**Background**

Factories and system integrators need a floor-standing industrial robot arm with six axes for handling, machine loading and process heads. They buy it from a catalogue, fit their own tool and expect to service it on site. The maker has machining, gear hobbing, sheet-metal, welding, painting and assembly shops, but no gear grinder or bevel generator; foundries, forges, extruders, plastics and rubber moulders, heat treaters, electronics firms and motion-component suppliers serve it.

**Goals**

- Carry 50 kg, centred up to 200 mm ahead of the tool face and 150 mm to the side.
- Reach 2,061 mm from the turning axis to the wrist centre.
- Leave no dead sector round the base. Travel at least 200° at the shoulder, 250° at the elbow, ±110° in wrist bend and ±300° in both wrist rolls.
- Turn at 160°/s or more in the three main axes, 220°/s in forearm roll and bend, and 320°/s at the tool.
- Return to a taught point within 0.1 mm.
- Pass wrist and forearm through an opening of 260 × 200 mm, to 700 mm behind the tool face.
- Hold its pose when power fails.
- Let the cables be replaced without opening a joint.

**Constraints**

- 1,000 arms a year.
- At most 620 kg, hoisted in one piece.
- Base within 750 × 650 mm, plugs off.
- Mechanical stops on the three main axes must stop the loaded arm from full speed.
- Indoor factory, 0 to 45 °C, IP54.
- Tool face to ISO 9409-1-80-6-M8.
- At base and elbow: a 12-pole M23×1 user connector and two 6 mm air lines at 5 bar.
- Supply from an existing cabinet with six 200 V servo drives, 4 kW average.

# The design

**Fifty kilograms at two metres**

I start with the load at full stretch. I place the shoulder 145 mm ahead of the turning axis, make the lower arm 870 mm long, and set the forearm axis 210 mm above the elbow with the wrist centre 1,025 mm out. That gives 145 + 870 + √(210² + 1,025²) = 2,061 mm. The tool face lies 175 mm beyond the wrist centre and the load's centre up to 404 mm from it, so the load can hang 2.32 m from the shoulder: 490 N × 2.32 m = 1,140 N m. With my estimates of the link masses the shoulder must hold about 3.0 kN m and the elbow about 1.1 kN m. Every kilogram forward of the elbow counts, and this decides much of the layout.

A parallel linkage could keep the elbow motor low, but it locks when its bars line up, well short of 250° of travel. I put the elbow drive on the elbow and hang a single lower arm on the side of the turning head, so the elbow can fold past it. The three wrist motors sit above the elbow. Moved to the wrist, their 17 kg would travel nearly 1 m outward and add about 160 N m at the shoulder, which has no such margin.

**Six joints, one kind of reducer**

A planetary box with 3 arcminutes of play would leave 1.8 mm at full reach. I buy cycloidal reducers, whose built-in main bearings also carry the joints, and put the other gears ahead of them. The turning axis shows the benefit: 0.12 mm of backlash at the centre gear's 130.5 mm radius, divided by 35, is 0.054 mm at the wrist centre.

- Turning: 4 kW motor, 122 to 1 overall, 4,900 N m peak. Gravity asks nothing here; the torque accelerates the arm.
- Shoulder: the same motor, 141 to 1. Its 26 N m × 141 × 0.85 gives 3,100 N m rated against the 3.0 kN m needed; the peak is 7,800 N m.
- Elbow: 2 kW, 121 to 1, 1,225 N m rated against about 1.1 kN m.
- Forearm roll and bend: 1.3 kW each, 265 and 290 N m rated. The load's lever is √(375² + 150²) = 404 mm, so it asks 198 N m, plus about 20 N m for the wrist itself.
- Tool: 1.3 kW, 185 N m against 490 N × 0.15 m = 74 N m.

At rated joint speed the shoulder motor runs at 4,180 rpm of its 4,500, and the roll motor at 4,500 of 5,000. Each motor has a spring brake; at the shoulder it holds 44 × 141 = 6,200 N m.

**Three motions through a slim forearm**

The whole forearm rolls. Inside it a 32 × 20 mm tube shaft drives the bend, and a 15 mm shaft inside that drives the tool. The inner shaft turns at 60 × 41 = 2,460 rpm. Supported only at its ends, 860 mm apart, it would whirl at about 2,450 rpm. A needle bearing in the tube shaft cuts the longest span to 617 mm and more than doubles that speed.

At the wrist, mitre gears turn the bend drive into its reducer. The tool drive turns off along the bend axis, then follows a shaft slanted at 30° to the reducer behind the tool face. This keeps the wrist to 232 × 176 mm, and the slim run of forearm is 92 to 96 mm across.

A warm aluminium forearm outgrows its steel shafts by about 0.3 mm over 730 mm and 40 K. The front bearings therefore locate the shafts, and the rear ones slide on wave washers.

**Iron below, aluminium ahead**

The base is cast iron, the turning head and lower arm ductile iron. The elbow casing, forearm and wrist housing are A356 aluminium, heat-treated to T6. At 1,000 a year sand casting suits all six: cores give closed boxes, and only joint faces and seats are milled. Weldments would need many curved plates, jigging and stress relief for the same shapes. Casting asks for 2° of draft on most faces, 3 mm of stock on machined faces, and openings that hold the cores and let the sand out.

The lower arm is a box with 14 mm walls, 174 mm wide at its waist. Even the full 7,800 N m there gives little more than 30 MPa. The forearm carries 490 N × 0.86 m = 421 N m from the static load where its slim run ends, about 9 MPa. Stiffness, not strength, sets both.

We have no gear grinder, so the spur pairs for turning and the wrist are hobbed from quenched and tempered 42CrMo4 and see no later quench that would distort them. The shoulder and elbow pinions each drive three crank gears; I buy them ground from the reducer maker. The bevels are milled straight, case-hardened and lapped in pairs outside. Brackets, hub covers and plates are laser-cut steel.

**Turning right round, and stopping**

A 40 mm lug at 205 mm radius meets a fixed 40 mm block 11° before the half turn. That leaves a dead sector of 22°. So the lug instead swings a dog on the base against one of two buffers, and the hard stop lies at 182° each way.

Peak torque gives 4,900 / 0.205 = 24 kN along the lug's path. The lug meets the dog at a slant and the buffer sits nearer the pivot, so the buffer sees nearly 30 kN. Behind each urethane pad stands an aluminium cup that should fold at about 120 kN over 25 mm, or 3 kJ. I estimate 2.4 to 2.9 kJ for the moving arm, depending on where the load sits. The motor's rotor and the centre gear add nearly 1 kJ, so at full stretch the cup falls short. The cup is renewed after an overrun.

The shoulder has urethane buffers on a lug of the arm. The elbow has a 30 mm pin in a urethane sleeve; at 3,000 N m it sees 13 kN and about 240 MPa in bending. Both are sized for drive torque, not for a crash at full speed.

**Cables that can come off**

The harness rises through a 54 mm acetal liner on the turning axis, where about 300 mm of loose, fine-stranded wires share ±180° of twist. It crosses shoulder and elbow in free loops of 700 mm and runs outside the lower arm. Routing it through every joint would protect it better, but replacing it would mean opening them. Here clips, boot and jacket open round it, and only the small base ends pass down the tube. Twelve user wires and two air hoses run with it to the elbow.

**Putting it together**

The stop goes into the base first, then the turning head with its reducer, bolted from below. Shoulder reducer, main motors, lower arm and elbow follow. The forearm is built on the bench: its front bearings enter the warmed nose, the tube shaft follows them, and the inner shaft goes in from behind once the roll reducer is on. The wrist is built onto it, then come the elbow motors, hub covers, harness and the base's plates. Grease ports serve every gear room; for the shoulder and elbow the hub covers come off too. Four M16 eyebolts in the foot take the sling.

**Check against the brief**

- Payload: to be tested at the shoulder, where the 3% in hand at full stretch is less than the likely error of my estimated masses. Static torque is met at the other axes.
- Reach: met, 2,061 mm.
- Travel: met; ±180° turning, 225° shoulder, 286° elbow, ±125° bend, ±360° both rolls.
- Speed: met by gearing; 180, 178, 178, 250, 250 and 360°/s. Acceleration under load is to be tested.
- Return within 0.1 mm: to be tested; reducer play and link flexure add to the gear backlash.
- Opening: met, 232 × 176 mm at the wrist.
- Holding without power: met by the brakes' rating: 6,200 N m at the shoulder against 3.0 kN m, 20 × 121 = 2,400 N m at the elbow against about 1.1 kN m, and 8 × 108 = 860, 8 × 93.3 = 750 and 8 × 61.5 = 490 N m at roll, bend and tool against 218, 218 and 74 N m.
- Cable replacement: met by layout, as no joint is opened. The base's floor lid does come off, so the arm must be unbolted and hoisted first. Nobody may reach under it on the hook, so it is bolted to a trestle that goes with each order: a 20 mm steel plate with a 500 mm hole, which lets the 492 mm lid through, on four legs 700 mm high that are bolted to the floor. The trestle isn't in the model yet; its legs and floor bolts must first be sized for the arm's weight and tipping moment. Twist life is to be tested.
- Volume: the processes suit 1,000 a year; not costed.
- Mass: met, about 550 kg. One-piece hoisting: missed. The four eyebolts, rated at 700 kg each, bear the weight but sit below the folded arm's centre of mass, so it tips if that centre leaves the pyramid of the sling's legs. With the hook 3 m above the eyes and the centre as high as the shoulder, 478 mm above them, it may lie 228 × (1 − 478/3,000) = 192 mm to any side of the turning axis. With the head facing forward, a leg would also run through the shoulder motor. A turn of the head and a folded pose that keep the centre there, and the arm clear of the legs, must be worked out and tried before release. The hoist for new cables waits for them too.
- Base: met, 657 × 560 mm.
- Stops from full speed: missed. By my estimate the turning stop falls short at full stretch and load, and those at shoulder and elbow are sized only for the drives' torque. The controller's limits must prevent such a crash, and the stops are replaced after one. Before release the turning stop needs cups that take 5.5 kJ: 3.9 kJ of motion, 30 kN × 25 mm = 0.75 kJ from a motor that still drives, and nearly a fifth more for my estimates. Dog, pin, lug bolts and abutments must match, and shoulder and elbow need crushable stops sized likewise from the loaded arm's energy at 178°/s, with its falling weight added. None of this is in the model yet: it still has the 3 kJ cups, with the dog, pin, lug bolts and abutments to suit, and the urethane stops at shoulder and elbow, and it lacks the folded pose for hoisting.
- IP54 and 0 to 45 °C: to be tested.
- Tool face, user connectors and air lines: met, with six M8 on an 80 mm circle round a 50 mm recess, and at base and elbow a 12-pin M23×1 socket and two 6 mm unions for 10 bar.
- Supply: 200 V met. The motors total 13.9 kW, so the 4 kW average depends on the work cycle and is to be tested.

The other trade-off is gear life: unquenched spur teeth are softer than ground, case-hardened ones, so they need an endurance test.

design.py (build123d, millimetres) builds the pieces and their assembly, and ends with product, the parts list, where each made piece names the folder of its shop programs. Part 1 of 4:

FILE: design.py
"""Six-axis industrial robot arm: 50 kg payload, 2,061 mm reach, axes S, L, U, R, B and T.

Each link is drawn about one of its axes, with the arm reaching toward -x and its right side toward +y.
"""
import math
from collections import namedtuple
from functools import cache

from build123d import *


XP, XM, YP, YM, ZP, ZM = (1, 0, 0), (-1, 0, 0), (0, 1, 0), (0, -1, 0), (0, 0, 1), (0, 0, -1)

# ---- Axes and pose
SHOULDER_X, SHOULDER_Z = -145, 540
LOWER_ARM = 870
ELBOW_RISE = 210
FOREARM = 1025
HAND = 175
LEAN, BEND = 29, 15
S_RANGE, L_RANGE, U_RANGE = (-180, 180), (-90, 135), (-80, 206)
R_RANGE, B_RANGE, T_RANGE = (-360, 360), (-125, 125), (-360, 360)
OVERTRAVEL = 2  # from the end of a range to its buffer

# ---- Foundry and machine shop
DRAFT = 2
STOCK = 3
LEAD_IN = 0.5
PLAY, WIDE_PLAY = 0.04, 0.12  # off the diameter of a spigot up to 100, and of a larger one or an open pivot
CLOSE_PLAY = 0.02  # off the spigots of motors and reducers, which centre the gears
PRESS, FIRM, TIGHT = 0.03, 0.02, 0.01  # interference of a hub, a drawn cup or a ring in aluminium, of a dowel or a large bearing ring, and of a small ring
HOME_D = 6  # at the zero of each axis, a gauge pin passes through a reamed hole in each of its two links
PITCH = {3: 0.5, 4: 0.7, 5: 0.8, 6: 1, 8: 1.25, 10: 1.5, 12: 1.75, 16: 2}
CLEAR = {3: 3.4, 4: 4.5, 5: 5.5, 6: 6.6, 8: 9, 10: 11, 12: 13.5, 16: 17.5}
CAP_HEAD = {3: (5.5, 2.5), 4: (7, 3), 5: (8.5, 4), 6: (10, 5), 8: (13, 6), 10: (16, 8), 12: (18, 10), 16: (24, 14)}  # ISO 4762 head and socket

Bolts = namedtuple("Bolts", "m circle angles")
Key = namedtuple("Key", "width height length in_shaft in_hub")  # DIN 6885 A
KEY_5, KEY_8, KEY_10 = Key(5, 5, 16, 3, 2.3), Key(8, 7, 32, 4, 3.3), Key(10, 8, 50, 5, 3.3)
Spline = namedtuple("Spline", "module teeth neck")  # involute, with the gear hob's 20 degree flanks and a neck for its run-out
SHAFT_SPLINE, TUBE_SPLINE = Spline(0.5, 22, 4.5), Spline(0.5, 52, 10)  # 12 and 27 across
SPLINE_SHIFT, SPLINE_PLAY = -0.1, 0.02  # the shift lets the bearings pass over the tips
HUB_PILOT = 3  # behind its spline, a hub is centred on so much of the ground journal


def evenly(count, start=0):
    return tuple(start + k * 360 / count for k in range(count))


BETWEEN_CRANKS = tuple(a + b for a in evenly(3) for b in (40, 60, 80))

# ---- Cycloidal reducers. z = 0 is the seat of the case's flange; back, front and face lie along z
Reducer = namedtuple("Reducer", "body flange thick back front carrier face bore case_bolts carrier_bolts ratio")
RED_S = Reducer(284, 347, 32, -40, 52, 250, 62, 70, Bolts(12, 317, evenly(12, 15)), Bolts(16, 200, evenly(9)), 35)
RED_L = Reducer(284, 326, 30, -40, 56, 244, 66, 58, Bolts(12, 305, evenly(16, 11.25)), Bolts(16, 200, BETWEEN_CRANKS), 40)
RED_U = Reducer(186, 222, 22, -26, 40, 160, 50, 44, Bolts(10, 204, evenly(12, 15)), Bolts(12, 136, BETWEEN_CRANKS), 40)
RED_R = Reducer(172, 206, 22, -20, 38, 138, 45, 44, Bolts(8, 190, evenly(12, 15)), Bolts(8, 112, evenly(12)), 36)
RED_B = Reducer(136, 176, 14, -24, 26, 112, -32, 24, Bolts(6, 158, evenly(12, 15)), Bolts(8, 86, evenly(12, 15)), 40)
RED_T = Reducer(112, 140, 22, -22, 23, 92, 27, 24, Bolts(5, 126, evenly(12, 15)), Bolts(8, 70, evenly(6, 270)[1:]), 41)
S_HUB, S_HUB_BOLTS = 130, Bolts(8, 112, evenly(6))  # input hubs of the two hollow reducers
R_HUB, R_HUB_BOLTS = 84, Bolts(5, 72, evenly(6))

# ---- Servo motors. z = 0 is the flange's face; stator, brake and encoder are lengths behind it
Motor = namedtuple("Motor", "square flange stator brake encoder cap pilot bolts shaft reach key tap rotor socket")
MAIN_MOTOR = Motor(180, 18, 140, 62, 36, 104, 114.3, Bolts(12, 200, evenly(4, 45)), 35, 79, KEY_10, 8, 104, 40)
ELBOW_MOTOR = Motor(130, 12, 108, 44, 30, 92, 110, Bolts(8, 145, evenly(4, 45)), 24, 50, KEY_8, 6, 76, 23)
WRIST_MOTOR = Motor(100, 10, 90, 34, 24, 76, 80, Bolts(6, 115, evenly(4, 45)), 16, 28, KEY_5, 5, 52, 23)

# ---- Spur gears. The pinions of L and U are the reducer maker's ground input gears
# The shop has no gear grinder, so the other pairs are hobbed from quenched and tempered steel and see no quench afterwards;
# their flanks bear 550 MPa at most, at peak torque
Spur = namedtuple("Spur", "module teeth z0 z1 backlash", defaults=(0.05,))  # the backlash comes off each tooth
S_BACKLASH, CRANK_BACKLASH = 0.06, 0.08  # between three cranks, a pinion needs room for the 0.07 that its fits may set it off centre
S_PINION, S_WHEEL = Spur(3, 25, 98, 122, S_BACKLASH), Spur(3, 87, 0, 22, S_BACKLASH)
L_PINION, L_CRANK = Spur(1.5, 18, 131, 148, CRANK_BACKLASH), Spur(1.5, 63, 48, 62, CRANK_BACKLASH)
U_PINION, U_CRANK = Spur(1, 21, 97, 112, CRANK_BACKLASH), Spur(1, 63, 33, 46, CRANK_BACKLASH)  # three like cranks stand in phase if the teeth add up to a multiple of three
R_PINION, R_WHEEL = Spur(1.5, 25, 68, 82), Spur(1.5, 75, 0, 12)
B_PINION, B_WHEEL = Spur(1.5, 30, 40, 54), Spur(1.5, 70, 24, 36)
T_PINION, T_WHEEL = Spur(1.5, 40, 20, 34), Spur(1.5, 60, 0, 12)

# ---- Bevel gears. z = 0 is the apex of the pitch cone; a shim behind each sets its mesh
# The shop has no bevel generator, so the teeth are straight and milled; after hardening each pair is lapped and kept as a set
Bevel = namedtuple("Bevel", "module teeth cone front backlash", defaults=(0.04,))
BEND_MITRE, TWIST_MITRE = Bevel(2, 25, 45, 19.5), Bevel(2, 18, 45, 12)
CROSS_BEVEL, OUTPUT_BEVEL = Bevel(2, 18, 30, 23), Bevel(2, 24, 15, 82)
SLANT = 30  # the slanted shaft against the T axis
SLANT_Y = -97  # where it crosses the B axis
SLANT_X = SLANT_Y / math.tan(math.radians(SLANT))
SLANT_RUN = math.hypot(SLANT_X, SLANT_Y)
SLANT_WAY = (SLANT_X / SLANT_RUN, -SLANT_Y / SLANT_RUN, 0)

# ---- Bearings, seals and other rings: bore, outside, width
Ring = namedtuple("Ring", "bore outside width")
B6901, B6001, B6808 = Ring(12, 24, 6), Ring(12, 28, 8), Ring(40, 52, 7)
B6907, B6007, B6816 = Ring(35, 55, 10), Ring(35, 62, 14), Ring(80, 100, 10)
HK1512, HK1516 = Ring(15, 21, 12), Ring(15, 21, 16)
TUBE_SEAL, SHAFT_SEAL, MITRE_SEAL = Ring(68, 90, 10), Ring(30, 52, 7), Ring(35, 47, 7)
MITRE_TRACK = 34.9  # h11, so that the bearings pass without marking it
TUBE_SPRING, SHAFT_SPRING = Ring(45, 51.5, 2), Ring(22, 27.5, 1.5)  # wave washers, as they sit
WAVES = {TUBE_SPRING: 5, SHAFT_SPRING: 3}
WAVE_T, WAVE_SET = 0.4, 0.3  # their strip, and how far they are drawn into the ring that they press
NOSE_CAP, WINDOW_CAP = Ring(0, 55, 7), Ring(0, 32, 5)
FLANGE_CAP = Ring(0, RED_T.bore, 7)  # it shuts the bore of reducer T behind the tool flange
HUB_WASHER, HUB_M, HUB_PROUD = Ring(5.3, 15, 2), 5, 0.5  # DIN 7349; a hub stands so far beyond its shaft, so that the screw clamps it
Circlip = namedtuple("Circlip", "groove slot thick width lug hole gap")  # DIN 472
MITRE_CLIP = Circlip(58, 2.15, 2, 5, 6.8, 2.5, 8)
CORD, GROOVE_W, GROOVE_DEEP = 2, 2.7, 1.6  # O-rings
SUPPORT_GROOVE = 65  # for the O-ring that seals round the support bearing and keeps its outer ring from creeping
SHIM = 0.5
FLOAT = 1  # the room beside an outer ring that slides

# ---- Base
FOOT, FOOT_H = 560, 32
ANCHORS = [(a * u, b * v) for u, v in ((240, 180), (180, 240)) for a in (-1, 1) for b in (-1, 1)]  # for M20
BASE_TOP, CEILING = 174, 142
EYES, EYE_Z = [(a * 228, b * 228) for a in (-1, 1) for b in (-1, 1)], 62  # the robot is hoisted folded, between the four legs of a sling
EYE_M, EYE_THREAD = 16, 27  # DIN 580
FLOOR_D, FLOOR_MOUTH, FLOOR_Z, FLOOR_T, FLOOR_BOLTS = 492, 448, 12, 3, Bolts(6, 472, evenly(16, 11.25))
S_HOME, S_DRAIN = (-190, -66), (-181, 0, 156)
DRAIN_D = 8
BOX_X, BOX_W, BOX_H = 340, 270, 166
WINDOW_W, WINDOW_H, WINDOW_R = 216, 114, 12
PLATE_T, BRACKET_T, BEND_R = 6, 6, 8
GASKET_T, GASKET_SET = 2, 1.7  # as cut, and squeezed
PLATE_SCREWS = [(y, z) for y in (-118, 0, 118) for z in (-70, 70)]  # from the plate's middle
INLETS = [(-82, 0), (82, 0)]  # power, encoders; a hand works the levers of either hood
INLET_CUT, INLET_PITCH = (35, 86), (32, 103)  # heavy-duty housing, size 16 B
USER_INLET, AIR_INLETS = (-36, 36), [(-4, 45), (-4, 23)]
SOCKET_M, SOCKET_GRIP, PLUG_M, PLUG_THREAD = 25, 12, 23, 14  # the user's sockets: M25 x 1.5 through the plate, M23 x 1 for a plug at each end
EARTH_AT, BOND_AT = (46, -46), (-56, -36)  # the earth screws in the ceiling and in the connector plate
EARTH_WASHER, EARTH_TAG = Ring(6.4, 11, 0.7), 1
BOARD_AT, BOARD_SIZE, BOARD_PITCH, BOARD_T, STANDOFF = (0, -20), (96, 64), (88, 56), 1.6, 10
BATTERY_AT, BATTERY_D, BATTERY_L = (32, 40), 25, 36

# ---- Stop of axis S: a lug under the head swings a dog on the base against one of two buffers, so the head gets past 180 degrees
STOP_T, STOP_W, STOP_R, STOP_GRIP = 20, 40, 205, 10
DOG_X, DOG_L, DOG_T, DOG_SWING = 310, 128, 40, 26
PIVOT_D, PIVOT_SOCKET, PIVOT_COLLAR, PIVOT_PLAY = 24, 20, 34, 0.4  # the dog's pin stands in the base and in a bridge over the abutments
BRIDGE_Z, BRIDGE_T, BRIDGE_SCREWS = 226, 10, [(-5, hand * y) for hand in (-1, 1) for y in (108, 138)]
PAD_RUN, PAD_LEAN = 89, 6  # a buffer stands nearly in line with the lug, and leans into the dog's further swing
PAD_H, PAD_CROWN, PAD_PLUG, PAD_PRESS = 14, 40, 5, 0.09
CRUSH_D, CRUSH_L, CRUSH_WALL, CRUSH_FLOOR = 50, 47, 4, 5
SPRING_D, SPRING_WIRE, SPRING_COILS, SPRING_FREE = 10, 1.2, 24, 44  # the spring that draws the dog back to the middle
SPRING_X, SPRING_Z = (200, 272), 173  # its pins in the base and in the dog
HOOK_D, HOOK_L, HOOK_END = 6, 25, 3.2  # DIN 1469; from the middle of the neck to the pin's end

# ---- Turning head
DRUM_R, DRUM_Z, DECK_Z, ROOF_Z = 188, 232, 320, 304
S_MOTOR_ANGLE, S_MOTOR_Z = -63, 400
S_WHEEL_Z = 279
TOWER_R, TOWER_Y = 180, -48
L_MOTOR_Y, L_SEAT_Y, L_ROOM = -62, 22, 48
TUBE_Z, TUBE_L, TUBE_BORE, TUBE_SEAT = 162, 170, 60, 60  # cable tube
LINER_BORE, LINER_PLAY, LINER_FLANGE = 54, 0.3, 3  # its acetal liner, shut in under its collar
COLLAR_R, COLLAR_Z = 46, (331, 343)  # the collar that the boot grips
DECK_CLIP_R, DECK_CLIP_ANGLE, DECK_CLIP_Z = 146, 68, 352  # the harness clip

# ---- Lower arm
HUB_R, TOP_R, FLANK_R = 156, 120, 1800
ARM_IN, ARM_OUT = (82, 132), (190, 218)  # y of its side faces at the shoulder and at the elbow
ARM_SWEEP = (170, 520)  # between these heights the side faces swing outward
ARM_WALL, ARM_EDGE = 14, 18
CORE_HOLE, CORE_HOLES = 76, (305, 605)
HUB_FLOOR, HUB_MOUTH = (112, 158), (232, 162)
ARM_CLIP_Y = ARM_OUT[1] + 2  # level with the elbow cover's face: the arm is machined lying on all three
LUG_X, LUG_Z, LUG_W, LUG_Y = -42, 232, 60, 34
BUFFER, BUFFER_H, BUFFER_PLATE, BUFFER_PITCH = (80, 42), 25, 10, 40  # urethane on a steel plate: about 11 MPa at the peak torque of L
BUFFER_Y = 58
BACK_PADS = (106, 268, 26, 20), (98, 695, 16, 42)  # x, z, and their widths each side of the parting; the elbow's buffer meets the upper one
L_HOME, U_HOME = (-47, 198), 142  # from the axes
BACK_PAD_W, RATING_PAD, MARK_PAD = 26, (-4, 121, 458), (0, 127, LOWER_ARM - U_HOME)
COVER_T, COVER_RIM = 3, 19

# ---- Elbow casing
U_RING_R, U_MOTOR_Y, U_SEAT_Y, U_ROOM = 117, 24, 88, 40
BLANK_R, BLANK_ANGLE = 101, 52  # a bright screw closes an equipment hole beside motor U
CASE_FRONT, CASE_BACK, CASE_HALF, CASE_TOP = -205, -97, 120, 345
GEAR_ROOM = (-182, -115)
WRIST_MOTOR_R, WRIST_MOTOR_ANGLES = 75, {"R": 90, "B": 330, "T": 210}
R_WHEEL_X, B_WHEEL_X, T_WHEEL_X = -178, -174, -129.5
SIDE_Y, SIDE_SCREWS, SKIRT_SCREWS = -123, [(x, z) for x in (-166, -122) for z in (160, 272)], [(-160, 146), (-128, 146)]
SIDE_FLANGE_X, SIDE_FLANGE_H = -64, 60
USER_OUTLET, AIR_OUTLETS = (-162, 256), [(-162, 202), (-162, 168)]
TRAY_SCREWS = [(-170, -25), (-122, 25)]
JACKET_D, JACKET_CLIP_X = 45, -72
Bend = namedtuple("Bend", "x heading roll radius turn tail")
JACKET_BENDS = Bend(-128, 180, -72, 45, 75, 20), Bend(-58, 0, -57, 90, 42, 100)
U_STOP, U_STOP_Y = (-211, 96), 124  # a pin in a urethane sleeve; its end carries the loop bracket
STOP_SLEEVE, STOP_SOCKET, STOP_BOLTS = Ring(30, 60, 100), 46, Bolts(6, 15, evenly(2, 90))
ELBOW_CLIP, ELBOW_DRAIN = (-238, 81, 291), (-133, 90, 66)

# ---- Forearm, x from the wrist centre
NOSE_X, NECK_R, TUBE_R, ROOT_R = -36, 36, 47, 74
ROOT_X = FOREARM + CASE_FRONT - RED_R.face
FOREARM_PADS = (190, 54), (385, 54), (655, 80)  # x, z
MITRE_BEARING_X = 33
CARTRIDGE_Y, CARTRIDGE_D, CARTRIDGE_BOLTS = -37, 40, Bolts(5, 51, (55, 125, 235, 305))
TUBE_BODY_D, TUBE_SHAFT_D, TUBE_SHAFT_BORE, TUBE_LAND = 32, 30, 20, 17  # its two hubs are pressed onto so long a land
SHAFT_D, INNER_SHAFT_D = 12, HK1516.bore
STEADY_DEEP, STEADY_WAY = 246, 21.5  # a needle bearing so deep in the tube shaft steadies the inner shaft: 2,460 rpm at most, whirl above 5,000
MITRE_BEARING_END = MITRE_BEARING_X + 2 * B6907.width
MITRE_CLIP_X, MITRE_SEAT_X = MITRE_BEARING_X - SHIM, MITRE_BEARING_END + SHIM  # shims on both sides of the outer rings set the mesh and leave no end play
SHAFT_SEAL_X = ROOT_X - SHAFT_SEAL.width - LEAD_IN
ROOT_WALL, ROOT_WAY = 26, 48  # the anvil of the mitre bearings, and after it their seal, go in through the root
THROAT_D, THROAT_END = 41, 62  # the cored ways in root and nose; the mitre seal's seat is bored right through
JOURNAL_D, TUBE_JOURNAL_D = SHAFT_D + TIGHT, TUBE_SHAFT_D + TIGHT  # k6

# ---- Wrist
B_SEAT_Y, T_SEAT_X = 78, -132
B_HOME_Y, T_HOME_X = 48, -123  # the gauge of T is a bridge from the dowel of the flange
CHEEK_Y, COVER_Y, CHEEK_R, COVER_TOP = -47, -71, 56, -111
GEAR_COVER_SCREWS = [(x, s * z) for x, z in ((42, 26), (-30, 49.5), (-102, 49.5)) for s in (-1, 1)]
COVER_DOWELS, COVER_DOWEL = [(-66, 49), (8, -49)], (6, 20)  # they locate the slanted shaft against both its mates
SLANT_SEAT, NEEDLE_AT, RETAINER_T, RETAINER_PITCH = 98, 62, 3, 62  # along the slanted shaft
WINDOW_X = 14  # in line with the screw in the slanted shaft
FLANGE_D, FLANGE_RECESS, TOOL_BOLTS = 100, 50, Bolts(8, 80, evenly(6))  # ISO 9409-1-80-6-M8
ADAPTER_D, ADAPTER_T, HEAD_BOLTS = 112, 24, Bolts(6, 98, (25, 155, 205, 335))
PROCESS_HEAD = (72, 116, 270)

CLIP_W, CLIP_T, CLIP_LINER = 15, 1, 1.8  # cushioned loop clamps
CLIP_WALL, CLIP_LEG = CLIP_T + CLIP_LINER, 2 * CLIP_T + 0.2
CLIP_WASHER = Ring(6.4, 12, 1.6)
TRUNK_D, BUNDLE_D, BRANCH_D = 25, 20, (15, 12)  # the harness below and above the shoulder, and to the main motors


# ======================================================================== Features
def frame(at=(0, 0, 0), out=ZP, turn=0):
    """The plane through at that faces out, turned about its normal."""
    out = Vector(out)
    along = Vector(XP) if abs(out.X) < 0.01 else Vector(YP) if abs(out.X) > 0.99 else Vector(ZP)
    return Plane(at, along.rotate(Axis((0, 0, 0), out), turn), out)


def place(at=(0, 0, 0), out=ZP, turn=0):
    return frame(at, out, turn).location


def polar(radius, angle):
    return radius * math.cos(math.radians(angle)), radius * math.sin(math.radians(angle))


def point(where, *local):
    return [round(v, 4) for v in (where * Pos(*(local or (0, 0, 0)))).position]


def way(where, local=ZP):
    return [round(v, 7) for v in (where * Pos(*local)).position - where.position]


def circle_of(bolts, at=(0, 0, 0), out=ZP, turn=0):
    return [tuple(frame(at, out, turn).from_local_coords(polar(bolts.circle / 2, a))) for a in bolts.angles]


def eased(corners):
    """The points of each corner (u, v, size): one if sharp, two if chamfered (size < 0), three if rounded."""
    out = []
    for k, corner in enumerate(corners):
        here, size = Vector(corner[:2]), corner[2] if len(corner) > 2 else 0
        if not size:
            out.append([here])
            continue
        a, b = ((Vector(corners[j % len(corners)][:2]) - here).normalized() for j in (k - 1, k + 1))
        half = math.radians(a.get_angle(b)) / 2
        crown = [here + (a + b).normalized() * (size / math.sin(half) - size)] if size > 0 else []
        leg = size / math.tan(half) if size > 0 else -size
        out.append([here + a * leg, *crown, here + b * leg])
    return out


def closed(corners):
    edges = []
    for points, following in zip(corners, corners[1:] + corners[:1]):
        if len(points) > 1:
            edges.append(Edge.make_three_point_arc(*points) if len(points) == 3 else Edge.make_line(*points))
        if (points[-1] - following[0]).length > 1e-5:
            edges.append(Edge.make_line(points[-1], following[0]))
    face = Face(Wire(edges))
    return face if face.normal_at().Z > 0 else -face


def outline(corners):
    return closed(eased(corners))


def box_corners(u0, u1, v0, v1, radius=0):
    return [(u0, v0, radius), (u1, v0, radius), (u1, v1, radius), (u0, v1, radius)]


def oblong(width, height, radius=0, at=(0, 0)):
    return outline(box_corners(at[0] - width / 2, at[0] + width / 2, at[1] - height / 2, at[1] + height / 2, radius))


def disc(diameter, at=(0, 0)):
    return Face(Wire.make_circle(diameter / 2, Plane((*at, 0))))


def belt(circles):
    """The outline that a belt takes anticlockwise round circles (u, v, radius); a negative radius is a hollow."""
    normals = [math.degrees(math.atan2(v1 - v0, u1 - u0) - math.acos(max(-1, min(1, round((r0 - r1) / math.hypot(u1 - u0, v1 - v0), 12)))))
               for (u0, v0, r0), (u1, v1, r1) in zip(circles, circles[1:] + circles[:1])]
    arcs = []
    for k, (u, v, r) in enumerate(circles):
        span = (normals[k] - normals[k - 1]) % math.copysign(360, r)
        arcs.append([Vector(u, v) + Vector(polar(r, normals[k - 1] + span * f)) for f in (0, 0.5, 1)])
    return closed(arcs)


def side(y):
    """A sketch plane at y with u = x and v = z; it faces -y."""
    return Plane.XZ.offset(-y)


def spin(profile, on=Plane.XY, mode=Mode.ADD):
    """Revolves corners (radius, z) about the plane's normal."""
    with BuildSketch(Plane(on.origin, on.x_dir, -on.y_dir)) as section:
        add(outline(profile))
    revolve(section.sketch, Axis(on.origin, on.z_dir), mode=mode)


def rod(diameter, z0, z1, on=Plane.XY, mode=Mode.ADD):
    prism([disc(diameter)], z0, z1, on, mode)


def prism(faces, z0, z1, on=Plane.XY, mode=Mode.ADD):
    with BuildSketch(on.offset(z0)) as section:
        add(faces)
    extrude(section.sketch, z1 - z0, dir=on.z_dir, mode=mode)


def pad(face, on, height, edge=0, draft=DRAFT, mode=Mode.ADD):
    """A drafted boss with a rounded rim; a negative height stands on the plane's other side."""
    way = on.z_dir * math.copysign(1, height)
    with BuildPart() as boss:
        extrude(on * (face if height > 0 else -face), abs(height), taper=draft)
        if edge:
            fillet(boss.faces().sort_by(Axis((0, 0, 0), way))[-1].edges(), edge)
    add(boss.part, mode=mode)


def blend(builder, radius):
    """Rounds the seam between the last feature and what it stands on."""
    fillet(builder.edges(Select.NEW), radius)


# What is machined. out: toward the spindle; at: on the finished face; over: how far above it metal may stand.
Facing = namedtuple("Facing", "name out at size over keep cored", defaults=(STOCK + 1, None, False))
Seat = namedtuple("Seat", "name out at d depth cored over fit", defaults=(0, 0, STOCK + 1, False))
Drilling = namedtuple("Drilling", "name out at d depth thread pitch spot over reamed", defaults=(0, 0, 0, 0, False))
Groove = namedtuple("Groove", "name out at d width bore slope", defaults=(0,))  # at: on the wall nearer the spindle; slope: it narrows that way
Mouth = namedtuple("Mouth", "name out at d")  # the lead-in of a seat that is cut from its other end


def fit(name, out, at, d, depth, cored=0):
    return Seat(name, out, at, d, depth, cored, 0, True)


def tapped(name, out, at, m, thread, spot=0, over=0, pitch=0):
    pitch = pitch or PITCH[m]
    return Drilling(name, out, at, m, thread + 2 * pitch, thread, pitch, spot, over)


def drilled(name, out, at, d, depth, spot=0, over=0, reamed=False):
    return Drilling(name, out, at, d, depth, 0, 0, spot, over, reamed)


def home_hole(out, at, depth, spot=0):
    return drilled("home hole", out, [at], HOME_D, depth, spot, 4 * bool(spot), True)


def grease_ports(out, at, depth, over=6):
    return Drilling("grease ports", out, at, 10, depth, 11, 1, 18, over)


def tap_drill(cut):
    return round(cut.d - cut.pitch + 0.01, 1)


def machine(cuts):
    """Takes the machined features off the part that is being built."""
    holes = []
    for cut in cuts:
        with BuildPart() as tool:
            if isinstance(cut, Facing):
                prism([oblong(*cut.size)], 0, cut.over)
                if cut.keep:
                    prism([outline(box_corners(*cut.keep))], 0, cut.over, mode=Mode.SUBTRACT)
            elif isinstance(cut, Seat) and cut.fit:
                spin([(0, -cut.depth), (cut.d / 2, -cut.depth), (cut.d / 2, -LEAD_IN), (cut.d / 2 + LEAD_IN, 0), (0, 0)])
            elif isinstance(cut, Seat):
                rod(cut.d, -cut.depth, cut.over)
            elif isinstance(cut, Groove):
                spin([(0, -cut.width), (cut.d / 2, -cut.width), (cut.d / 2 - cut.width * math.tan(math.radians(cut.slope)), 0), (0, 0)])
            elif isinstance(cut, Mouth):
                spin([(0, -2 * LEAD_IN), (cut.d / 2 - LEAD_IN, -2 * LEAD_IN), (cut.d / 2 + LEAD_IN, 0), (0, 0)])
            else:
                steps = [(tap_drill(cut), -cut.depth, -cut.thread), (cut.d, -cut.thread, 0)] if cut.thread else [(cut.d, -cut.depth, 0)]
                steps += [(cut.spot, 0, cut.over)] if cut.spot else []
                spin([(0, -cut.depth), *[(d / 2, z) for d, *span in steps for z in span], (0, steps[-1][2])])
        if isinstance(cut, Drilling):
            holes += [tool.part.moved(place(at, cut.out)) for at in cut.at]
        else:
            add(tool.part.moved(place(cut.at, cut.out)), mode=Mode.SUBTRACT, clean=False)
    if holes:
        add(holes, mode=Mode.SUBTRACT, clean=False)


def casting(skin, cores, cuts):
    with BuildPart() as part:
        add(skin)
        for core in cores:
            add(core, mode=Mode.SUBTRACT, clean=False)
        machine(cuts)
    return part.part


# ======================================================================== Base
BOX_MIDDLE = (BOX_X, 0, BOX_H / 2)
S_CARRIER_Z = DRUM_Z - RED_S.face
HANGER_X, HANGER_REACH, HANGER_DROP = 44, 51, 70  # its clip's screw; the harness leaves the clip straight toward axis S, clear of the floor
HANGER_AT = place((-59, -HANGER_X - CLIP_WALL - TRUNK_D / 2, CEILING), ZM, -90)
HANGER_SCREWS = [(10, -9), (10, 9)]
STOP_Z = DRUM_Z - RED_S.thick - STOP_T
PADS_AT = [Pos(DOG_X, 0, STOP_Z + DOG_T / 2) * Rot(0, 0, -hand * DOG_SWING) * Pos(-PAD_RUN, hand * (STOP_W / 2 + PAD_CROWN)) * Rot(0, 0, -hand * PAD_LEAN)
           * Plane((0, hand * (CRUSH_L + PAD_H - PAD_CROWN), 0), XP, (0, -hand, 0)).location for hand in (1, -1)]
ABUTMENT = [(233, 125, 6), (326, 67, 6), (326, 162, 14), (290, 162, 20)]
BUFFER_BOLTS = Bolts(8, BUFFER_PITCH, evenly(2))
S_PASSAGE = RED_S.carrier_bolts._replace(angles=(180,))  # old grease leaves through the carrier, between two of its bolts


@cache
def base_skin():
    with BuildPart() as base:
        pad(oblong(FOOT, FOOT, 70), Plane.XY.offset(-STOCK), FOOT_H + STOCK, 8)
        spin([(0, 20), (252, 20), (188, 105, 90), (181, BASE_TOP + STOCK, 8), (0, BASE_TOP + STOCK)])
        blend(base, 12)
        pad(outline(box_corners(120, BOX_X + 5.5, -BOX_W / 2 - 4, BOX_W / 2 + 4, 8)), Plane.XY.offset(-STOCK), BOX_H + STOCK, 3, 1)
        blend(base, 6)
        for angle in evenly(4, 45):  # ribs
            loft([Rot(0, 0, angle) * Pos(0, 0, z) * face for z, face in ((24, oblong(170, 26, 12, (255, 0))), (158, oblong(30, 16, 7, (166, 0))))])
        for at in EYES:
            pad(disc(44, at), Plane.XY.offset(24), EYE_Z + STOCK - 24)
        pad(belt([(*S_HOME, 16), (-165, S_HOME[1], 16)]), Plane.XY.offset(60), BASE_TOP - 60 - 1, 3)
        pad(disc(54, (DOG_X, 0)), Plane.XY.offset(BOX_H - 4), STOP_Z + STOCK - BOX_H + 4)  # the dog's pivot
        for hand in (1, -1):  # the abutments of its buffers rise from the foot
            pad(outline([(x, hand * y, r) for x, y, r in ABUTMENT[::hand]]), Plane.XY.offset(-STOCK), BRIDGE_Z + 2 * STOCK, draft=1)
    return base.part


@cache
def base_core():
    with BuildPart() as core:
        spin([(0, -40), (220, -40), (FLOOR_MOUTH / 2, -STOCK), (FLOOR_MOUTH / 2, 30, 20), (171, 98, 70), (167, CEILING - STOCK, 12), (33, CEILING - STOCK), (33, 180), (31, 215), (0, 215)])
        pad(oblong(WINDOW_W + 1, WINDOW_H + 1, WINDOW_R), frame(BOX_MIDDLE, XP).offset(50), -290, draft=0.5)
    return core.part


BASE_CUTS = [
    Facing("foot", ZM, (35, 0, 0), (FOOT + 80, FOOT + 10), STOCK + 0.2),
    Seat("ceiling", ZM, (0, 0, CEILING), 236, cored=66),
    tapped("hanger and earth screws", ZM, [*[point(HANGER_AT, *p) for p in HANGER_SCREWS], (*EARTH_AT, CEILING)], 6, 12),
    Seat("floor recess", ZM, (0, 0, 0), FLOOR_D + 4, FLOOR_Z, FLOOR_MOUTH, 0),
    tapped("floor screws", ZM, circle_of(FLOOR_BOLTS, (0, 0, FLOOR_Z), ZM), 6, 9),
    Seat("top", ZP, (0, 0, BASE_TOP), 368, cored=66),
    fit("carrier register", ZP, (0, 0, BASE_TOP), RED_S.carrier, BASE_TOP - S_CARRIER_Z, 66),
    Seat("tube collar", ZP, (0, 0, S_CARRIER_Z), 79, S_CARRIER_Z - TUBE_Z + LINER_FLANGE + 0.2, 66, 0),
    drilled("carrier bolts", ZP, circle_of(RED_S.carrier_bolts, (0, 0, S_CARRIER_Z), ZM), CLEAR[16], 30),
    drilled("anchor holes", ZP, [(x, y, FOOT_H - 2) for x, y in ANCHORS], 22, FOOT_H, 42, 4),
    drilled("dowel holes", ZP, [(0, y, FOOT_H - 2) for y in (-261, 261)], 12, FOOT_H, 18, 4, True),
    tapped("eyebolts", ZP, [(*p, EYE_Z) for p in EYES], EYE_M, EYE_THREAD + 3, 44, 4),
    home_hole(ZP, (*S_HOME, BASE_TOP - 2), 14, 14),
    drilled("grease passage", ZP, circle_of(S_PASSAGE, (0, 0, S_CARRIER_Z)), DRAIN_D, S_CARRIER_Z - S_DRAIN[2]),
    grease_ports(XM, [S_DRAIN], 5 - S_DRAIN[0] - S_PASSAGE.circle / 2)._replace(spot=0),
    Facing("drain face", XM, (S_DRAIN[0], 0, S_DRAIN[2] + 6), (70, 36)),
    Seat("pivot face", ZP, (DOG_X, 0, STOP_Z), 56),
    fit("dog pivot", ZP, (DOG_X, 0, STOP_Z), PIVOT_D, PIVOT_SOCKET),
    drilled("spring pin", ZP, [(SPRING_X[0], 0, BOX_H)], HOOK_D, 17),
    *[Facing("bridge seat", ZP, (284, hand * 116, BRIDGE_Z), (86, 92)) for hand in (1, -1)],
    tapped("bridge screws", ZP, [(DOG_X + x, y, BRIDGE_Z) for x, y in BRIDGE_SCREWS], 12, 23),
    *[Facing("abutment", tuple(way(at)), tuple(Vector(point(at, 12)) + (0, 0, 2)), (CRUSH_D + 8, 110), 2 * STOCK) for at in PADS_AT],
    *[tapped("cup screw", tuple(way(at)), [point(at)], 8, 18) for at in PADS_AT],
    Facing("connector face", XP, BOX_MIDDLE, (BOX_W + 14, BOX_H + 14), 2 * STOCK),
    tapped("plate screws", XP, [(BOX_X, y, BOX_H / 2 + z) for y, z in PLATE_SCREWS], 6, 14),
]


def make_base():
    return casting(base_skin(), [base_core()], BASE_CUTS)


# ======================================================================== Turning head
S_MOTOR_XY = polar(S_PINION.module * (S_PINION.teeth + S_WHEEL.teeth) / 2, S_MOTOR_ANGLE)
S_MOTOR_AT = (*S_MOTOR_XY, S_MOTOR_Z)
ZERO_LUGS = (-238, 16), (-196, 44)  # x and width of the zero-mark lugs
L_MOTOR_AT, L_SEAT_AT = (SHOULDER_X, L_MOTOR_Y, SHOULDER_Z), (SHOULDER_X, L_SEAT_Y, SHOULDER_Z)


def clip_reach(d):
    """From a loop clamp's bundle to its screw."""
    return d / 2 + 9


DECK_CLIP_AT = Rot(0, 0, DECK_CLIP_ANGLE - 90) * Pos(clip_reach(TRUNK_D), DECK_CLIP_R, DECK_CLIP_Z)  # its screw


def anvil(end, hand, length):
    """The outline of the lug that the lower arm's buffer meets beyond that end of its range."""
    half = [(0, BUFFER[0] / 2 + 4, 8), (20, BUFFER[0] / 2 + 4, 10), (40, 21, 20), (length, 21, 8)]
    corners = [(LUG_X + hand * (LUG_W / 2 + BUFFER_H - 2 + u), LUG_Z + s * v, r) for s in (1, -1) for u, v, r in half[::s]]
    return Pos(SHOULDER_X, SHOULDER_Z) * Rot(0, 0, end - hand * OVERTRAVEL) * outline(corners)


@cache
def head_skin():
    tower = belt([(SHOULDER_X, SHOULDER_Z, TOWER_R), (-232, 312, -54), (-160, 284, 14), (150, 296, 22)])
    with BuildPart() as head:
        pad(tower, side(0), -TOWER_Y, 12)
        pad(tower, side(0), -L_SEAT_Y + 2, 6)
        pad(outline([(54, 505, 10), (28, 440, 8), (92, 432, 10)]), side(TOWER_Y - 1), -36, 4, 4, Mode.SUBTRACT)  # pocket
        prism([outline([(-70, 300), (100, 300), (100, 368, 20), (76, 412, 20), (-4, 412, 30), (-70, 360, 20)])], -60, 60, side(0), Mode.SUBTRACT)  # arch for the harness
        spin([(0, DRUM_Z - STOCK - 5), (DRUM_R, DRUM_Z - STOCK, 4), (DRUM_R, DECK_Z, 14), (70, DECK_Z, 6), (60, 329, 4),
              (COLLAR_R, COLLAR_Z[0] - 1), (COLLAR_R, COLLAR_Z[1], 2), (0, COLLAR_Z[1])])
        pad(disc(2 * TOWER_R - 22, (SHOULDER_X, SHOULDER_Z)), side(10), 10 - L_SEAT_Y - STOCK)
        pad(oblong(MAIN_MOTOR.square + 8, MAIN_MOTOR.square + 8, 26), frame((SHOULDER_X, -40, SHOULDER_Z), YM, 45), -L_MOTOR_Y - 40 + STOCK, 3)
        blend(head, 4)
        for x, width in ZERO_LUGS:
            pad(oblong(width, 70, 6, (x, 712)), side(0), 10, 3)
            pad(oblong(width, 70, 6, (x, 712)), side(0), -12, 3)
        pad(oblong(26, 64, 8, (SHOULDER_X, SHOULDER_Z + 142)), side(-36), 20, 5, 8)  # rib
        web = outline(box_corners(-206, -152, 256, 330, 8))  # ties the front anvil to the drum
        for face in (anvil(L_RANGE[1], -1, 66), web, anvil(L_RANGE[0], 1, 74)):
            pad(face, side(0), -78, 4)
            pad(face, side(0), 14, 4)
        pad(oblong(40, 22, 6, (S_HOME[0] + 6, 253)), side(0), 14 - S_HOME[1], 3)  # the ear of the home hole
        with BuildPart():  # the neck that carries motor S
            flange = oblong(MAIN_MOTOR.square + 4, MAIN_MOTOR.square + 4, 26, S_MOTOR_XY)
            prism([flange], S_MOTOR_Z - 26, S_MOTOR_Z + STOCK)
            spin([(0, 260), (62, 260, 14), (62, 340, 30), (86, S_MOTOR_Z - 22), (0, S_MOTOR_Z - 22)], Plane((*S_MOTOR_XY, 0)))
        blend(head, 6)
        pad(oblong(54, 28, 10, (-13, 0)), Plane(DECK_CLIP_AT).offset(-40), 40 + STOCK)
        blend(head, 5)
    return head.part


@cache
def head_cores():
    with BuildPart() as swing:
        spin([(0, 180), (138, 180), (138, ROOF_Z, 3), (37, ROOF_Z), (37, COLLAR_Z[1] + 5), (0, COLLAR_Z[1] + 5)])
        spin([(0, 274), (48, 274, 4), (48, 440), (0, 440)], Plane((*S_MOTOR_XY, 0)))
    with BuildPart() as shoulder:
        spin([(0, -125), (48, -125), (50, -87), (50, -L_ROOM), (138, -L_ROOM, 6), (138, STOCK), (136, 40), (0, 40)], frame(L_SEAT_AT, YP))
    return swing.part, shoulder.part


L_PORTS = [(SHOULDER_X + x, TOWER_Y + 1, SHOULDER_Z + z) for x, z in (polar(128, 122), polar(128, 238))]
S_PORTS = [(x, 100, DECK_Z - 1) for x in (-80, 80)]
NECK_CLIPS = [(out, tuple(Vector(*S_MOTOR_XY, S_MOTOR_Z - 13) + Vector(out) * (MAIN_MOTOR.square / 2 + 2) + shift)) for out, shift in ((XP, (0, 36)), (YM, (36, 0)))]
HEAD_CUTS = [
    Seat("reducer S face", ZM, (0, 0, DRUM_Z), 2 * DRUM_R + 4, cored=276, over=6),
    fit("reducer S seat", ZM, (0, 0, DRUM_Z), RED_S.body, 42, 276),
    Seat("bearing face", ZM, (0, 0, ROOF_Z + 1), 124, cored=74, over=2),
    fit("centre gear bearing", ZM, (0, 0, ROOF_Z + 1), B6816.outside, B6816.width + FLOAT, 74),
    fit("tube seal", ZM, (0, 0, ROOF_Z + 1 + B6816.width + FLOAT), TUBE_SEAL.outside, TUBE_SEAL.width, 74),
    tapped("case bolts S", ZM, circle_of(RED_S.case_bolts, (0, 0, DRUM_Z), ZM), 12, 22),
    Seat("reducer L face", YP, L_SEAT_AT, 2 * TOWER_R - 18, cored=276),
    fit("reducer L seat", YP, L_SEAT_AT, RED_L.body, 42, 276),
    fit("motor L pilot", YP, (SHOULDER_X, L_SEAT_Y - L_ROOM, SHOULDER_Z), MAIN_MOTOR.pilot, L_SEAT_Y - L_ROOM - L_MOTOR_Y + STOCK + 1, 100),  # in line with the seat
    tapped("case bolts L", YP, circle_of(RED_L.case_bolts, L_SEAT_AT, YP), 12, 24),
    Seat("motor L face", YM, L_MOTOR_AT, 250, cored=100),
    Mouth("motor L pilot", YM, L_MOTOR_AT, MAIN_MOTOR.pilot),
    tapped("motor L screws", YM, circle_of(MAIN_MOTOR.bolts, L_MOTOR_AT, YM, 45), 12, 21),
    grease_ports(YM, L_PORTS, 26, 3),
    home_hole(YM, (SHOULDER_X + L_HOME[0], -10, SHOULDER_Z + L_HOME[1]), 26),
    home_hole(ZM, (*S_HOME, 242), 26),
    Facing("motor S face", ZP, S_MOTOR_AT, (MAIN_MOTOR.square + 8, MAIN_MOTOR.square + 8), cored=True),
    fit("motor S pilot", ZP, S_MOTOR_AT, MAIN_MOTOR.pilot, 6, 96),
    tapped("motor S screws", ZP, circle_of(MAIN_MOTOR.bolts, S_MOTOR_AT), 12, 30),
    Seat("clip pad", ZP, point(DECK_CLIP_AT, -13, 0), 60),
    tapped("clip screw", ZP, [point(DECK_CLIP_AT)], 6, 12),
    grease_ports(ZP, S_PORTS, 18),
    *[tapped("clip screw", out, [at], 6, 12) for out, at in NECK_CLIPS],
]


def make_turning_head():
    return casting(head_skin(), head_cores(), HEAD_CUTS)


# ======================================================================== Lower arm
ARM_PARTING = 160
HUBS = (0, LOWER_ARM)
HUB_COVER_BOLTS = [Bolts(6, mouth + COVER_RIM + 3, evenly(6)) for mouth in HUB_MOUTH]
CARRIER_Y = (L_SEAT_Y + RED_L.face, U_SEAT_Y + RED_U.face)
HUB_PORTS = [(0, floor, z) for floor, z in zip(HUB_FLOOR, HUBS)]  # the grease of L and U passes the first stage and leaves under the hub covers


def arm_body(wall):
    """The waisted, cranked beam, or with a wall the room in it."""
    low, high = FLANK_R + HUB_R, FLANK_R + TOP_R
    waist = (low ** 2 - high ** 2 + LOWER_ARM ** 2) / (2 * LOWER_ARM)
    aside = math.sqrt(low ** 2 - waist ** 2)
    plan = belt([(0, 0, HUB_R - wall), (aside, waist, -FLANK_R - wall), (0, LOWER_ARM, TOP_R - wall), (-aside, waist, -FLANK_R - wall)])
    (in0, in1), (out0, out1), (z0, z1) = [y + wall for y in ARM_IN], [y - wall for y in ARM_OUT], ARM_SWEEP
    crank = outline([(in0, -200), (out0, -200), (out0, z0 + 30, 900), (out1, z1, 900), (out1, 1050), (in1, 1050), (in1, z1 - 50, 500), (in0, z0 + 30, 500)])
    with BuildPart() as beam:
        pad(plan, side(ARM_PARTING), 90)
        pad(plan, side(ARM_PARTING), -90)
        prism([crank], -200, 200, Plane.YZ, Mode.INTERSECT)
        cheeks = [f for f in beam.faces() if abs(f.normal_at().Y) > 0.9]
        rims = [e for e in beam.edges() if sum(e in f.edges() for f in cheeks) == 1]
        fillet(rims, ARM_EDGE - wall)
    return beam.part


@cache
def arm_skin():
    with BuildPart() as arm:
        add(arm_body(0))
        for z, y, mouth in zip(HUBS, ARM_OUT, HUB_MOUTH):  # cover seats
            pad(disc(mouth + 2 * COVER_RIM, (0, z)), side(y - 4), -6 - STOCK)
        pad(oblong(LUG_W + 8, BUFFER[0] + 10, 12, (LUG_X, LUG_Z)), side(100), 100 - LUG_Y, 5)  # stop lug
        blend(arm, 3.5)
        pad(oblong(44, 44, 10, MARK_PAD[::2]), side(ARM_IN[1] + 4), ARM_IN[1] + 4 - MARK_PAD[1], 3)  # zero-mark pad
        blend(arm, 2)
        pad(oblong(66, 72, 6, RATING_PAD[::2]), side(ARM_IN[1] + 6), ARM_IN[1] + 6 - RATING_PAD[1])  # rating-plate pad
        blend(arm, 2)
        for x, z, inward, outward in BACK_PADS:
            for height in (inward, -outward):
                pad(oblong(BACK_PAD_W, 44, 6, (x, z)), side(ARM_PARTING), height, 4)
        for z in CORE_HOLES:  # clip bosses
            pad(oblong(60, 26, 10, (0, z)), side(ARM_OUT[0]), ARM_OUT[0] - ARM_CLIP_Y - STOCK)
            blend(arm, 3)
    return arm.part


@cache
def arm_core():
    with BuildPart() as core:
        add(arm_body(ARM_WALL))
        for z, inner, floor, y, mouth in zip(HUBS, ARM_IN, HUB_FLOOR, ARM_OUT, HUB_MOUTH):
            pad(disc(mouth + 22, (0, z)), side(inner + 4), inner + 4 - floor - STOCK, 4, mode=Mode.SUBTRACT)
            pad(disc(mouth + 2 * COVER_RIM, (0, z)), side(y - 4), 14, 3, mode=Mode.SUBTRACT)
            spin([(0, y - 24), (mouth / 2, y - 24), (mouth / 2, y + 2 + STOCK), (mouth / 2 - 2, y + 45), (0, y + 45)], frame((0, 0, z), YP))
        for z, y in zip(CORE_HOLES, (134, 154)):
            pad(disc(CORE_HOLE + 2, (0, z)), side(y), 80)
    return core.part


ARM_CUTS = [cut for z, red, inner, face, floor, y, mouth, bolts in zip(HUBS, (RED_L, RED_U), ARM_IN, CARRIER_Y, HUB_FLOOR, ARM_OUT, HUB_MOUTH, HUB_COVER_BOLTS) for cut in (
    Seat("cover face", YP, (0, y + 2, z), mouth + 2 * COVER_RIM + 4, cored=mouth),
    drilled("carrier bolts", YP, circle_of(red.carrier_bolts, (0, floor, z), YP), CLEAR[red.carrier_bolts.m], floor - inner + 1, CAP_HEAD[red.carrier_bolts.m][0] + 4, STOCK + 1),
    tapped("cover screws", YP, circle_of(bolts, (0, y + 2, z), YP), 6, 12),
    fit("carrier register", YM, (0, inner, z), red.carrier, face - inner),
    Seat("room for the pinion's screw", YM, (0, face, z), 20, 8, over=0),
)] + [cut for z in CORE_HOLES for cut in (
    Facing("clip boss", YP, (0, ARM_CLIP_Y, z), (66, 30)),
    tapped("clip screws", YP, [(hand * clip_reach(BUNDLE_D), ARM_CLIP_Y, z) for hand in (-1, 1)], 6, 12)._replace(depth=44),
)] + [cut for hand in (-1, 1) for cut in (
    Facing("buffer pad", (hand, 0, 0), (LUG_X + hand * LUG_W / 2, BUFFER_Y - 3, LUG_Z), (BUFFER[1] + 8, BUFFER[0] + 14), 6),
    tapped("buffer screws", (hand, 0, 0), circle_of(BUFFER_BOLTS, (LUG_X + hand * LUG_W / 2, BUFFER_Y, LUG_Z), (hand, 0, 0), 90), 8, 17),
)] + [Facing("gate", XP, (HUB_R - 1.5, ARM_PARTING + 10, 0), (70, 70), 10),
      *[grease_ports(YP, [at], 18, STOCK + 1) for at in HUB_PORTS],
      home_hole(YM, (L_HOME[0], LUG_Y + 1, L_HOME[1]), 12, 10), home_hole(YM, (0, ARM_IN[1] - 4, LOWER_ARM - U_HOME), 12, 10)]


def make_lower_arm():
    return casting(arm_skin(), [arm_core()], ARM_CUTS)


# ======================================================================== Elbow casing
ELBOW_PARTING, WEB_END = 44, (-178, 97)
U_MOTOR_AT, U_SEAT_AT, R_SEAT_AT = (0, U_MOTOR_Y, 0), (0, U_SEAT_Y, 0), (CASE_FRONT, 0, ELBOW_RISE)
WRIST_MOTOR_AT = {axis: (CASE_BACK, polar(WRIST_MOTOR_R, a)[0], ELBOW_RISE + polar(WRIST_MOTOR_R, a)[1]) for axis, a in WRIST_MOTOR_ANGLES.items()}


@cache
def elbow_skin():
    section = outline([(-CASE_HALF, 116, 22), (ELBOW_PARTING, 108, 200), (CASE_HALF, 112, 22), (CASE_HALF, 262, 70), (64, CASE_TOP - 4, 24), (-64, CASE_TOP - 7, 24), (-CASE_HALF, 262, 70)])
    web = belt([(0, 0, U_RING_R), (*WEB_END, 24)])
    with BuildPart() as elbow:
        prism([section], CASE_FRONT + 4, CASE_BACK + STOCK, Plane.YZ)
        fillet(elbow.faces().sort_by(Axis.X)[0].edges(), 16)
        pad(web, side(ELBOW_PARTING), 16, 8)
        pad(web, side(ELBOW_PARTING), ELBOW_PARTING - U_SEAT_Y - STOCK)
        pad(oblong(ELBOW_MOTOR.square + 6, ELBOW_MOTOR.square + 6, 18), side(34), 34 - U_MOTOR_Y + STOCK)
        loft([Plane.XY.offset(z) * outline(box_corners(*row)) for z, *row in (  # the neck
            (-30, -112, -84, 30, 62, 12), (40, -150, -88, -4, 72, 20), (90, -180, -98, -56, 80, 26), (130, -192, -104, -104, 86, 28))])
        blend(elbow, 5)
        pad(oblong(72, 152, 12, (-144, 211)), side(-90), -SIDE_Y - 90 + STOCK)  # side-plate pad
        pad(oblong(66, 30, 13, (-150, 306)), side(-60), 44)  # grease boss
        blend(elbow, 2.5)
        pad(oblong(76, 98, 10, (-146, 13)), Plane.XY.offset(CASE_TOP - 12), 12 + STOCK)  # tray pad
        spin([(0, -STOCK), (RED_R.flange / 2 + 1, -STOCK), (RED_R.flange / 2 + 4, 28, 8), (0, 28)], frame(R_SEAT_AT, XP))
        for height in (6, -40):  # the lug of the home hole
            pad(outline(box_corners(-50, 50, -U_HOME - 12, -90, 14)), side(ELBOW_PARTING), height, 4)
        pad(belt([(*U_STOP, 30), (*WEB_END, 26)]), side(68), 68 - U_STOP_Y - STOCK)  # stop boss
        pad(outline([(106, 104, 4), (124, 104, 4), (124, 262, 110), (76, 310, 4), (63, 297, 4), (106, 254, 92)]),
            Plane.YZ.offset(-180), ELBOW_CLIP[0] + 180 - STOCK, 2, 1)  # this rib keeps the harness off the forearm
    return elbow.part

@cache
def elbow_cores():
    front, back = GEAR_ROOM
    with BuildPart() as gears:
        lobes = [(*polar(r, a), size) for r, a, size in ((58, 30, 42), (78, 90, 38), (58, 150, 42), (78, 210, 38), (78, 330, 38))]
        prism([belt(lobes)], front, back, frame((0, 0, ELBOW_RISE), XP))
        fillet(gears.edges().filter_by(Plane.YZ), 4)
        rod(RED_R.body - 2 * STOCK, -45, 30, frame(R_SEAT_AT, XP))
        spin([(0, -1), (20, -1), (10, 10), (0, 10)], frame((back, 0, ELBOW_RISE), XP))  # room for the inner shaft's end
        for at in WRIST_MOTOR_AT.values():
            rod(68, -22, 40, frame(at, XP))
        loft([Plane.XY.offset(z) * outline(box_corners(*row)) for z, *row in ((56, -146, -120, -4, 62, 10), (150, -178, -118, -70, 68, 16))])
    with BuildPart() as reducer:
        spin([(0, -105), (48, -105), (50, -67), (50, -U_ROOM), (90, -U_ROOM, 6), (90, STOCK), (88, 40), (0, 40)], frame(U_SEAT_AT, YP))
    return gears.part, reducer.part


U_PORTS = [(82, 29, 0), (0, 29, -82)]
BLANK_AT = (polar(BLANK_R, BLANK_ANGLE)[0], 29, polar(BLANK_R, BLANK_ANGLE)[1])
R_PORTS = [(x, -102, 306) for x in (-168, -132)]
ELBOW_CUTS = [
    Seat("reducer U face", YP, U_SEAT_AT, RED_U.flange + 6, cored=180),
    fit("reducer U seat", YP, U_SEAT_AT, RED_U.body, 28, 180),
    fit("motor U pilot", YP, (0, U_SEAT_Y - U_ROOM, 0), ELBOW_MOTOR.pilot, U_SEAT_Y - U_ROOM - U_MOTOR_Y + STOCK + 1, 100),  # in line with the seat
    tapped("case bolts U", YP, circle_of(RED_U.case_bolts, U_SEAT_AT, YP), 10, 21),
    Seat("stop boss", YP, ((U_STOP[0] + WEB_END[0]) / 2, U_STOP_Y, U_STOP[1]), 88),
    fit("stop pin", YP, (U_STOP[0], U_STOP_Y, U_STOP[1]), STOP_SLEEVE.bore, STOP_SOCKET),
    grease_ports(YP, [ELBOW_DRAIN], 34, 3),
    home_hole(YP, (0, ELBOW_PARTING + 40, -U_HOME), 50),
    Seat("motor U face", YM, U_MOTOR_AT, 180, cored=100, over=10),
    Mouth("motor U pilot", YM, U_MOTOR_AT, ELBOW_MOTOR.pilot),
    tapped("equipment hole", YM, [BLANK_AT], 8, 12, 15, 3),
    tapped("motor U screws", YM, circle_of(ELBOW_MOTOR.bolts, U_MOTOR_AT, YM), 8, 16),
    grease_ports(YM, U_PORTS, 22, 3),
    Facing("side-plate pad", YM, (-144, SIDE_Y, 211), (76, 156)),
    tapped("side-plate screws", YM, [(x, SIDE_Y, z) for x, z in SIDE_SCREWS], 8, 12),
    tapped("skirt screws", YM, [(x, SIDE_Y, z) for x, z in SKIRT_SCREWS], 6, 12),
    grease_ports(YM, R_PORTS, 76, 3),
    Seat("reducer R face", XM, R_SEAT_AT, RED_R.flange + 5, cored=RED_R.body - 2 * STOCK),
    fit("reducer R seat", XM, R_SEAT_AT, RED_R.body, 1 - RED_R.back, RED_R.body - 2 * STOCK),
    tapped("case bolts R", XM, circle_of(RED_R.case_bolts, R_SEAT_AT, XM), 8, 16),
    Seat("clip pad", XM, ELBOW_CLIP, 44),
    tapped("clip screw", XM, [ELBOW_CLIP], 6, 12),
    Facing("motor face", XP, (CASE_BACK, 0, 240), (2 * CASE_HALF + 8, 240)),
    *[fit(f"motor {axis} pilot", XP, at, WRIST_MOTOR.pilot, 6, 68) for axis, at in WRIST_MOTOR_AT.items()],
    tapped("motor screws", XP, [p for at in WRIST_MOTOR_AT.values() for p in circle_of(WRIST_MOTOR.bolts, at, XP)], 6, 11.5),
    Facing("tray pad", ZP, (-146, 13, CASE_TOP), (80, 102), 2 * STOCK),
    tapped("tray screws", ZP, [(x, y, CASE_TOP) for x, y in TRAY_SCREWS], 6, 12),
]


def make_elbow_casing():
    return casting(elbow_skin(), elbow_cores(), ELBOW_CUTS)


# ======================================================================== Forearm
B_CARRIER_Y = B_SEAT_Y + RED_B.face
B_CARRIER_THREAD, B_CARRIER_HOLE = 14, 16  # the holes stay blind above the bores of the nose, and keep the grease of reducer B in
B_SPIGOT, NOSE_PORT_Z = 56, 39
NOSE_PORTS = [((0, 0, out[2] * NOSE_PORT_Z), out) for out in (ZP, ZM)]


@cache
def forearm_skin():
    root = ROOT_X + 4 + STOCK
    with BuildPart() as forearm:
        spin([(0, NOSE_X - STOCK - 1), (NECK_R - 1, NOSE_X - STOCK, 5), (NECK_R, 72, 200), (TUBE_R - 1, 150, 300), (TUBE_R + 1, 485, 300), (ROOT_R, 630, 30),
              (ROOT_R, root + STOCK), (0, root + STOCK)], frame(out=XP))
        prism([outline([(root + 2.5, 0), (root, 80), (root + 9, 80), (root + 9, -80), (root, -80)])], -80, 80, side(0), Mode.SUBTRACT)
        spin([(0, CARTRIDGE_Y - STOCK - 1), (32, CARTRIDGE_Y - STOCK), (33, 2, 12), (RED_B.carrier / 2, 24, 8), (RED_B.carrier / 2, B_CARRIER_Y + STOCK), (0, B_CARRIER_Y + STOCK + 2)], frame(out=YP))
        blend(forearm, 5)
        for x, z in FOREARM_PADS:  # with a ramp at each end
            loft([Pos(x, 0, z - 16) * oblong(110, 30, 12), Pos(x, 0, z + STOCK) * oblong(46, 22, 9)])
        for height in (NOSE_PORT_Z + 2, -NOSE_PORT_Z - 2):
            pad(disc(26), Plane.XY, height, 2)
        rod(18, 30, B_HOME_Y, frame((RED_B.case_bolts.circle / 2, 0, 0), YP))  # the boss and the ear of the home holes
        for height in (10, -10):
            pad(outline(box_corners(ROOT_X - 12, ROOT_X + 2, 60, RED_R.case_bolts.circle / 2 + 9, 4)), Plane.XY, height, 2)
    return forearm.part


@cache
def forearm_core():
    with BuildPart() as core:
        spin([(0, -85), (23, -85), (23, 52.5), (THROAT_D / 2, 55.5), (THROAT_D / 2, 59, 2), (28, 65, 6), (28, 78, 20), (38, 150, 200), (40, 485, 200), (66, 630, 100), (66, ROOT_X - ROOT_WALL, 10),
              (THROAT_D / 2, ROOT_X - ROOT_WALL), (THROAT_D / 2, ROOT_X + 55), (0, ROOT_X + 55)], frame(out=XP))
        rod(44, 0, 90, frame(out=YP))
        for x, z in FOREARM_PADS:
            pad(oblong(58, 22, 9, (x, 0)), Plane.XY.offset(z - 10), -10, 3, mode=Mode.SUBTRACT)
    return core.part


FOREARM_CUTS = [
    Seat("root face", XP, (ROOT_X + 4, 0, 0), 2 * ROOT_R + 4, cored=THROAT_D, over=6),
    fit("carrier register", XP, (ROOT_X + 4, 0, 0), RED_R.carrier, 4, THROAT_D),
    fit("tube shaft seal", XP, (ROOT_X, 0, 0), SHAFT_SEAL.outside, ROOT_X - SHAFT_SEAL_X, THROAT_D),
    Seat("way for the anvil", XP, (SHAFT_SEAL_X, 0, 0), ROOT_WAY, SHAFT_SEAL_X - ROOT_X + ROOT_WALL + 2, THROAT_D, 0),
    tapped("carrier bolts R", XP, circle_of(RED_R.carrier_bolts, (ROOT_X, 0, 0), XM), 8, 17),
    Seat("nose", XM, (NOSE_X, 0, 0), B6907.outside + 3, cored=46, over=RED_B.carrier / 2 + NOSE_X + 1),
    fit("mitre gear bearings", XM, (NOSE_X, 0, 0), B6907.outside - PRESS, MITRE_SEAT_X - NOSE_X, 46),
    Groove("circlip groove", XM, (MITRE_CLIP_X - MITRE_CLIP.slot, 0, 0), MITRE_CLIP.groove, MITRE_CLIP.slot, B6907.outside),
    fit("mitre seal", XM, (MITRE_SEAT_X, 0, 0), MITRE_SEAL.outside, THROAT_END - MITRE_SEAT_X, THROAT_D),
    Groove("rear lead-in of the mitre seal", XM, (THROAT_END - 2, 0, 0), MITRE_SEAL.outside + 5, 5, MITRE_SEAL.outside, 30),
    Seat("reducer B face", YP, (0, B_CARRIER_Y, 0), RED_B.carrier + 4, cored=44, over=6),
    fit("reducer B pilot", YP, (0, B_CARRIER_Y, 0), B_SPIGOT, 34, 44),
    tapped("carrier bolts B", YP, circle_of(RED_B.carrier_bolts, (0, B_CARRIER_Y, 0), YP), 8, B_CARRIER_THREAD)._replace(depth=B_CARRIER_HOLE),
    Seat("cartridge face", YM, (0, CARTRIDGE_Y, 0), 68, over=5),
    fit("cartridge seat", YM, (0, CARTRIDGE_Y, 0), CARTRIDGE_D, 20),
    tapped("cartridge screws", YM, circle_of(CARTRIDGE_BOLTS, (0, CARTRIDGE_Y, 0), YM), 5, 10),
    *[Facing("equipment pad", ZP, (x, 0, z), (62, 30)) for x, z in FOREARM_PADS],
    *[tapped("equipment holes", ZP, [(x + dx, 0, z) for dx in (-15, 15)], 6, 11) for x, z in FOREARM_PADS],
    *[grease_ports(out, [at], 15, 3) for at, out in NOSE_PORTS],
    home_hole(YP, (RED_B.case_bolts.circle / 2, B_HOME_Y, 0), 12),
    home_hole(XP, (ROOT_X + 2, RED_R.case_bolts.circle / 2, 0), 18),
]


def make_forearm():
    return casting(forearm_skin(), [forearm_core()], FOREARM_CUTS)


# ======================================================================== Bending housing and its covers
B_SEAT_AT, T_SEAT_AT = (0, B_SEAT_Y, 0), (T_SEAT_X, 0, 0)
SLANTED = frame((0, SLANT_Y, 0), SLANT_WAY)


def on_slant(run, across=0):
    return tuple(SLANTED.from_local_coords((across, 0, run)))


def cheek(inset=0):
    r = CHEEK_R - inset
    return outline([(-126 + inset, -r, 22 - inset), (r, -r, r), (r, r, r), (-126 + inset, r, 22 - inset)])
